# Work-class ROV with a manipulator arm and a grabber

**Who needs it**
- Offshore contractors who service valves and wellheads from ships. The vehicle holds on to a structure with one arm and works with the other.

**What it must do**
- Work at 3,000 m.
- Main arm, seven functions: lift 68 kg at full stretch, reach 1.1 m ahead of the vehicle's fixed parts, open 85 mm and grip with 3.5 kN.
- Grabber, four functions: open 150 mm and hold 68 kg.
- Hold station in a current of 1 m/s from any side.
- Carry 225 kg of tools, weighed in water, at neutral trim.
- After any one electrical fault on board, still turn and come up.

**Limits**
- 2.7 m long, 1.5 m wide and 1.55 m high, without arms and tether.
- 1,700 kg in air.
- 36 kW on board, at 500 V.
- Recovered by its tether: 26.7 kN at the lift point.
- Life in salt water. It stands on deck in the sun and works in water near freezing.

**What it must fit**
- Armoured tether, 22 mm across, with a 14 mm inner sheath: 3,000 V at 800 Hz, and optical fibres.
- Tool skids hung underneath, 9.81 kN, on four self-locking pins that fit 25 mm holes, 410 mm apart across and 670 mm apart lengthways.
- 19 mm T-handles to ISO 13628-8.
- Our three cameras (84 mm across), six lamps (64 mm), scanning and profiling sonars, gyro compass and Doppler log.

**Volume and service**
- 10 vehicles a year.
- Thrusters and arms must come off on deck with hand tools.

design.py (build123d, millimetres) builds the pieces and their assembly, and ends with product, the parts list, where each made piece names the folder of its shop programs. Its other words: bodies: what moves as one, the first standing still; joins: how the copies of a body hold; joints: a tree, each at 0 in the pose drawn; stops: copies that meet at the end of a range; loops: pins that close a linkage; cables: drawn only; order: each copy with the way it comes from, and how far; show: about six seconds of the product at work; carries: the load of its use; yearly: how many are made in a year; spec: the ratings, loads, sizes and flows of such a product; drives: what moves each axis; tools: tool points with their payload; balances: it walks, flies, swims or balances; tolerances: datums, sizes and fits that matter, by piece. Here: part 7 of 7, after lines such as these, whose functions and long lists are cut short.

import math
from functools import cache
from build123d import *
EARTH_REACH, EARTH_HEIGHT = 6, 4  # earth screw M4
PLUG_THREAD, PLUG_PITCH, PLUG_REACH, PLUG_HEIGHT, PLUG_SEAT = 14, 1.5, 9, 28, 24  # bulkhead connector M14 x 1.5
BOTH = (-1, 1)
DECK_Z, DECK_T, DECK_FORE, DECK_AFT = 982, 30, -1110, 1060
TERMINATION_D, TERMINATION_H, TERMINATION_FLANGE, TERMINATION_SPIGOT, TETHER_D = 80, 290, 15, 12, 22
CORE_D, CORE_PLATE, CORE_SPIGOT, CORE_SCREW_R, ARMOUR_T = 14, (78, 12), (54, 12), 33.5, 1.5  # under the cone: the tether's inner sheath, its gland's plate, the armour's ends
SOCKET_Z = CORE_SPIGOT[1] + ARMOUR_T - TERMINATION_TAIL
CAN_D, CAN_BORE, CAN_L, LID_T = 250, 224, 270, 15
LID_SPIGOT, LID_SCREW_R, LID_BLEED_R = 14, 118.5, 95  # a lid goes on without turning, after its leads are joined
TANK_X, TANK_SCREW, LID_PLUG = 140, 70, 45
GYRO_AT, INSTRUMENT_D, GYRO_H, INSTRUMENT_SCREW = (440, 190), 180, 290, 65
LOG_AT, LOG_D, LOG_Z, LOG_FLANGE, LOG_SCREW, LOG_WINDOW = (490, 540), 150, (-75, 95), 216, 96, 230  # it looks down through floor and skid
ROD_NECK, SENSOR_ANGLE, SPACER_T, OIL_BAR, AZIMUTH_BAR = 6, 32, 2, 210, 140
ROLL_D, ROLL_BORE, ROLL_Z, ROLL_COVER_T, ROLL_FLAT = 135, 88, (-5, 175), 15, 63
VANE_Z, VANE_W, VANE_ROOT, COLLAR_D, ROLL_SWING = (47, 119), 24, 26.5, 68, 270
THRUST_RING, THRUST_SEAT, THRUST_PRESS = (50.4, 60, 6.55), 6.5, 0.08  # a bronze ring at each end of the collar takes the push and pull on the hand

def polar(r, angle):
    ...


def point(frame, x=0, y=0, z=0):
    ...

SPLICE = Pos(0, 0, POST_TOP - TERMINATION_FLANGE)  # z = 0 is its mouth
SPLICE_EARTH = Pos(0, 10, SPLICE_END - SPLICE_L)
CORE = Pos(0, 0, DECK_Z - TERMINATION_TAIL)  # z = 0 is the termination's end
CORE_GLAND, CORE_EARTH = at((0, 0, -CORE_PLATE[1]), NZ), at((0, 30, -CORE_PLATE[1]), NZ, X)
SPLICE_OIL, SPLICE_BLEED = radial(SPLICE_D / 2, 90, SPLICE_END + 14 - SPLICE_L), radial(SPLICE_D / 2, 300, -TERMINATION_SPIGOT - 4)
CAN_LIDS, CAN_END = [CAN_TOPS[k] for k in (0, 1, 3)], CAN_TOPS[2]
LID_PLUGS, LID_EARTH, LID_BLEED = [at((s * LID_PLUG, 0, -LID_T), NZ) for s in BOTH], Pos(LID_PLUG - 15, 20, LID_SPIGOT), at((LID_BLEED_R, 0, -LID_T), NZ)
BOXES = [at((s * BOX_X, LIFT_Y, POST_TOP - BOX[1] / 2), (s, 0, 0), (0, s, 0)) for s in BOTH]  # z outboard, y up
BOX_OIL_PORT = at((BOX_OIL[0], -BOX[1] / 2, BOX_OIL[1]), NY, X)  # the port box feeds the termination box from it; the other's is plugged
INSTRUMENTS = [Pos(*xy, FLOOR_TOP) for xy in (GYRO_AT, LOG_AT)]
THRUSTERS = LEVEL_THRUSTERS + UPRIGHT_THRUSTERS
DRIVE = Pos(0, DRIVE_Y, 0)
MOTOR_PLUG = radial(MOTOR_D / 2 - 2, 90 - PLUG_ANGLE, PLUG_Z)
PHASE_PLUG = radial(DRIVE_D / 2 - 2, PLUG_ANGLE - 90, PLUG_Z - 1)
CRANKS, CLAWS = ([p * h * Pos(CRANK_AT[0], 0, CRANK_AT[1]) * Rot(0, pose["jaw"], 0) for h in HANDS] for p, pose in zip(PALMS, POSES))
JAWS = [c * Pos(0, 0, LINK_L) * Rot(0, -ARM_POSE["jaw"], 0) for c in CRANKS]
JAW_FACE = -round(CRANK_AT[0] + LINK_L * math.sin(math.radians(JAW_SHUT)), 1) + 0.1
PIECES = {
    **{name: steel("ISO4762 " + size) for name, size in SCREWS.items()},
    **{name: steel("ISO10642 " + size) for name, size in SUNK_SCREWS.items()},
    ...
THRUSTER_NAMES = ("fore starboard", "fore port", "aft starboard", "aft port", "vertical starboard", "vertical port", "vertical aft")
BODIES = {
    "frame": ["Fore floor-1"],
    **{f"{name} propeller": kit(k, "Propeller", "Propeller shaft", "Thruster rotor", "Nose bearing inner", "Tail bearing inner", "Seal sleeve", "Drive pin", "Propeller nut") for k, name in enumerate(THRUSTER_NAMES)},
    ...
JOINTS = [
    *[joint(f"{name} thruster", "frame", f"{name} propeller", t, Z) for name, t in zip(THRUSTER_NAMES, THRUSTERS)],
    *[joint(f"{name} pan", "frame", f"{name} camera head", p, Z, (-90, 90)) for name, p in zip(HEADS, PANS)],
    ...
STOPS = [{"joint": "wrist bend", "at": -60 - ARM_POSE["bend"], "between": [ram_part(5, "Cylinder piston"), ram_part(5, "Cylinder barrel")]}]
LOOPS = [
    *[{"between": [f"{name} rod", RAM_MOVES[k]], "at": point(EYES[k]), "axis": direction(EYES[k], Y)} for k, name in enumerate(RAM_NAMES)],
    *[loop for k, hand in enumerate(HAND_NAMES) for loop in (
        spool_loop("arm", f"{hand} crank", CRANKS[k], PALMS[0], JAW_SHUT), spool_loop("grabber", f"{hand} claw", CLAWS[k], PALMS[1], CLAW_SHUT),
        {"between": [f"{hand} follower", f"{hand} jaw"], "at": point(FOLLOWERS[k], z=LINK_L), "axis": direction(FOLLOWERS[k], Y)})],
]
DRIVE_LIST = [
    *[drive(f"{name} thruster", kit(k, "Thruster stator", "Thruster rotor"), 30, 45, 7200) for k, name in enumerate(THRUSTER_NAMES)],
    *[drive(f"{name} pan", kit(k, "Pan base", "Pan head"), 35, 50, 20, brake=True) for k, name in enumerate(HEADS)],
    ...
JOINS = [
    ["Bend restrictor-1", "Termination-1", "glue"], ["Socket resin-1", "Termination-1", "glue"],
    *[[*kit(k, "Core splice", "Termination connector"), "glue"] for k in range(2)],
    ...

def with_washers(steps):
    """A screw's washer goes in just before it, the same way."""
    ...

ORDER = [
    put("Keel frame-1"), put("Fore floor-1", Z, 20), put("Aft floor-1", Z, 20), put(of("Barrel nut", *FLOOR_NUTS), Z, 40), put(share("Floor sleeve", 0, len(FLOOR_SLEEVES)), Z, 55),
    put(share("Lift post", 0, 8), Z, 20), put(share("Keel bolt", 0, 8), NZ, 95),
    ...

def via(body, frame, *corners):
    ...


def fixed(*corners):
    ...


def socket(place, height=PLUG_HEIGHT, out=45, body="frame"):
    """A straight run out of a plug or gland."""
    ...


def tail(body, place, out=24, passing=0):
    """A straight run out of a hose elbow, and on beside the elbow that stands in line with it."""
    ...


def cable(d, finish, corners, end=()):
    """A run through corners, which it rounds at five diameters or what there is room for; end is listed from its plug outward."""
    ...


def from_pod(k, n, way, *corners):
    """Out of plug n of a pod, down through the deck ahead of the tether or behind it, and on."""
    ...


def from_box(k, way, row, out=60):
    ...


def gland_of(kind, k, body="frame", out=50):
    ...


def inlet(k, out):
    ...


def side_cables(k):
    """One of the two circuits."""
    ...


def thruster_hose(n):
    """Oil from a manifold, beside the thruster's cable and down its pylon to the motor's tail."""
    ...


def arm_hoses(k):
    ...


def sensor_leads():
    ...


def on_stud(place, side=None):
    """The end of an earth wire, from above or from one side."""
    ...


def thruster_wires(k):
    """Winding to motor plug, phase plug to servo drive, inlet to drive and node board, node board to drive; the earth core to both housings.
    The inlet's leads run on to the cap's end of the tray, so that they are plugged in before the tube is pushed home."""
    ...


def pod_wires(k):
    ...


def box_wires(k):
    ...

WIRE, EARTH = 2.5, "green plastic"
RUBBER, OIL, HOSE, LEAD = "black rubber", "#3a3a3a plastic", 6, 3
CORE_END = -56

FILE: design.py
TETHER = [(0, 0, DECK_Z + SOCKET_Z), (0, 0, 1400), (0, 25, 1575), (0, 90, 1775), (0, 235, 1945), (0, 480, 2090)]

# Rails. 3000 V 800 Hz, 2 x 7.5 A: tether -> termination box -> orange cables -> the two transformer-rectifiers. Each pod has its own fibre from that box.
# 500 V DC, 44 A a side: tank -> junction box, with ground-fault monitor and a fuse for each way. The pod's way lies ahead of the contactor, so the pod wakes with the tether and then closes it.
#   Starboard contactor: two level thrusters, the starboard and aft vertical ones. Port contactor: two level thrusters, the port vertical one, power unit.
#   A thruster's cable (4 mm2, with 24 V and RS-485 from the pod through the box) feeds its servo drive, 12 A rated and 24 A peak, and its node board;
#   the jumper takes three phases, Hall sensors and thermistor on to the motor. The thrusters have no brakes.
# 24 V DC, 25 A a pod: converter -> hub board's outputs, each switched in its plus lead -> three lamps, a camera, sonar, pan and tilt unit (own drives, encoders and worms), valve pack and contactor.
#   The multiplexer (0.63 A), the node boards (0.4 A) and plugs 9 and 10 have a fuse each: to port gyro compass and altimeter, to starboard the third camera and the logic of the power unit's drive.
# Data: multiplexer -> plug 4 sonar, 5 pan and tilt unit, 7 camera, 8 valve pack with the arm's sensors and the thruster oil's level, 9 and 10 as above; -> hub board -> RS-485 -> plug 0, the thrusters.
# Earth: the tether's earth core and its armour, clamped under the gland plate -> screw on that plate -> screw in the termination box -> earth pin and green core of each orange cable -> screw in the tank's lid.
#   From there a green core in each 500 V cable ends on a screw in box, pod, power unit, drive and motor.
# Connectors: M20 for 3000 V, M14 for 500 V, M12 for 24 V; the optical ones and the oil couplings take no electric plug.
# 210 bar, 15 L/min: power unit -> pressure and tank hoses -> port valve pack -> two more -> starboard pack; from a pack two hoses a cylinder or vane. The white leads take the main arm's five sensors and the grabber's two to their packs.
#   A wrist has three hoses to its cap, whose drillings meet the motor's two ports and the way through its shaft to the jaw, and one to the swivel, for the jaw's other side.
#   Its drain hose joins its housing to the pack's compensated case, which spills to the tank line.
# 0.7 bar over the sea, in circuits that share no oil. Behind static seals only: compensator -> tank -> junction box, and to port the termination box.
#   Behind shaft seals: thruster compensator, whose level the pilot sees -> manifold -> that side's motors. Four more compensators serve the valve packs and the power unit. Each housing has a bleed at its top.
#   Pods and drive tubes hold air and bear the sea's 300 bar.
# Stop: the button is at the surface and opens both 3000 V contactors; a hub board that loses telemetry drops its box's contactor but stays awake, and the lock valves hold the arms.
CABLES = [
    {"d": TETHER_D, "finish": "#d8d24a plastic", "through": [["frame", list(p), list((Vector(b) - Vector(a)).normalized())] for a, p, b in zip(TETHER[:1] * 2 + TETHER[1:], TETHER, [TETHER[1]] * 2 + TETHER[3:] + TETHER[-1:])]},
    cable(CORE_D, RUBBER, fixed(TETHER[0]) + via("frame", SPLICE, (0, 0, CORE_END))),
    cable(WIRE, EARTH, via("frame", SPLICE, (0, 5, CORE_END), (0, 5, CORE_END - 14), (0, 28, CORE_END - 14)) + via("frame", CORE * CORE_EARTH, (0, 2, EARTH_HEIGHT))),
    cable(WIRE, EARTH, via("frame", CORE * CORE_EARTH, (0, -2, EARTH_HEIGHT), (0, -2, 90)) + via("frame", SPLICE * SPLICE_EARTH, (0, 2, 22), (0, 2, EARTH_HEIGHT))),
    *side_cables(0), *side_cables(1),
    *[cable(10, RUBBER, socket(t * MOTOR_PLUG, out=44), socket(t * DRIVE * PHASE_PLUG)[:1]) for t in THRUSTERS],
    cable(12, RUBBER, from_box(0, 1, 0, 75) + fixed((-130, 295, 790), (-195, 480, 800), (-195, 821, 800), (-90, 821, 765)), inlet(6, 256)),
    cable(HOSE, OIL, tail("frame", BOXES[1] * BOX_OIL_PORT, 40) + fixed((110, 205, 650), (30, 190, 645), (0, 130, 690)), tail("frame", SPLICE * SPLICE_OIL, 70)),
    cable(14, RUBBER, from_box(1, 1, 0, 90) + fixed((135, 305, 760), (150, 330, 430), (560, 330, 420), (570, 740, 300)), socket(CAN_LIDS[2] * LID_PLUGS[1], out=85)),
    cable(8, RUBBER, from_pod(0, 9, -1, (None, -180, 440), (20, -520, 440)), gland_of("camera", 1, "low cameras")),
    cable(8, RUBBER, from_pod(0, 10, 1, (None, 295, 880), (None, 300, 760), (135, 335, 450), (545, 335, 440), (555, 740, 240)), socket(CAN_LIDS[2] * LID_PLUGS[0], out=65)),
    cable(8, RUBBER, from_pod(1, 9, 1, (None, 280, 870), (None, 290, 760), (130, 330, 480)), socket(INSTRUMENTS[0], GYRO_H + 22, 70)),
    cable(8, RUBBER, from_pod(1, 10, 1, (None, 305, 860), (None, 310, 760), (140, 350, 530), (470, 520, 500)), socket(INSTRUMENTS[1], LOG_Z[1] + 22, 210)),
    *arm_hoses(0), *arm_hoses(1), *sensor_leads(),
    *[cable(7, "red plastic", via("frame", lid, (s * LID_PLUG, 0, PLUG_REACH - LID_T), (s * LID_PLUG, 0, 25), (s * 92, s * 20, 25), *[(*polar(s * 95, a), 30) for a in (45, 80, 115)], (*polar(s * 60, 150), 28), (*polar(s * 45, 160), end)))
      for lid, end in zip(CAN_LIDS, (37, 37, 98)) for s in BOTH],  # long enough to be joined with the lid lying beside its can
    *[cable(2, EARTH, via("frame", lid, (LID_PLUG, 5, PLUG_REACH - LID_T), (LID_PLUG, 5, LID_SPIGOT - 2), (LID_PLUG, 5, LID_SPIGOT + 4)) + on_stud(lid * LID_EARTH, (2.8, -2.8))) for lid in CAN_LIDS],
    *[thruster_hose(n) for n in range(len(THRUSTERS))],
    *[w for k in range(len(THRUSTERS)) for w in thruster_wires(k)], *pod_wires(0), *pod_wires(1), *box_wires(0), *box_wires(1),
]


def held_close(datum_d, datum_z, z):
    """A face that sets the roll shaft's end play, measured from the face that the piece seats on."""
    return {"general": "ISO 2768-mK", "datums": [[-datum_d / 2, 0, datum_z]], "features": [{"at": [1 - THRUST_RING[1] / 2, 0, z], "place": 0.03}]}


TOLERANCES = {"Thrust ring": held_close(THRUST_RING[1] - 2, 0, THRUST_RING[2]), "Roll housing": held_close(ROLL_D - 5, ROLL_Z[0], VANE_Z[1] + THRUST_SEAT),
              "Roll cover": held_close(ROLL_D - 5, ROLL_Z[0], VANE_Z[0] - THRUST_SEAT)}

product = {
    "name": "Electric work-class ROV (subsea robot) with a seven-function manipulator arm and a four-function grabber",
    "yearly": 10,
    "pieces": PIECES, "bodies": BODIES, "joins": JOINS, "joints": JOINTS, "loops": LOOPS, "stops": STOPS, "drives": DRIVE_LIST, "cables": CABLES, "order": list(with_washers(ORDER)),
    "tools": [{"on": "Jaw-1", "at": point(JAWS[0], JAW_FACE, 0, 60), "payload_kg": 68}, {"on": "Claw finger-1", "at": point(CLAWS[0], 0, 0, 110), "payload_kg": 68}],
    "balances": True, "tolerances": TOLERANCES,
    "carries": [{"on": ["Keel frame-1"], "newtons": 9810}],
    "show": [
        {"move": {"arm shoulder": 55, "arm elbow": -45, "forearm roll": 70, "wrist bend": 15, "arm grip": 20, "grabber shoulder": 35, "grabber grip": 8, "low tilt": 15, "high tilt": 20}, "seconds": 1.5},
        {"move": {"arm azimuth": 30, "arm shoulder": 30, "arm wrist spin": 180, "grabber azimuth": -25, "grabber wrist spin": 90, "low pan": -25, "high pan": 25}, "seconds": 1.5},
        {"move": {"arm grip": -2, "grabber grip": -14}, "seconds": 0.7},
        {"move": {**{f"{name} thruster": 1440 for name in THRUSTER_NAMES}, "arm azimuth": 0, "arm shoulder": 70, "arm elbow": -85, "wrist bend": 45, "grabber azimuth": 0, "grabber shoulder": 60,
                  "low pan": 0, "high pan": 0}, "seconds": 2.5},
    ],
    # Buoyancy: the vehicle displaces 1514 L, of which the floats are 930, or 1552 kg of sea water. With syntactic foam of 400 kg/m3 and its oil it weighs 1548 kg,
    # so it floats 4 kg light. The 100 kg of lead in the skids come off for payload and lie evenly about the docks, so the trim stays.
    "spec": {"grams": 1500000, "depth_m": 3000, "volts": 500, "watts": 36000, "ip": 68, "use": "outdoor, wet, salt water",
             "loads": [{"on": "Termination-1", "newtons": 26700, "way": [0, 0, 1]}, {"in": "Cylinder barrel-3", "bar": OIL_BAR}]},  # vehicle, payload and skid on the tether
}
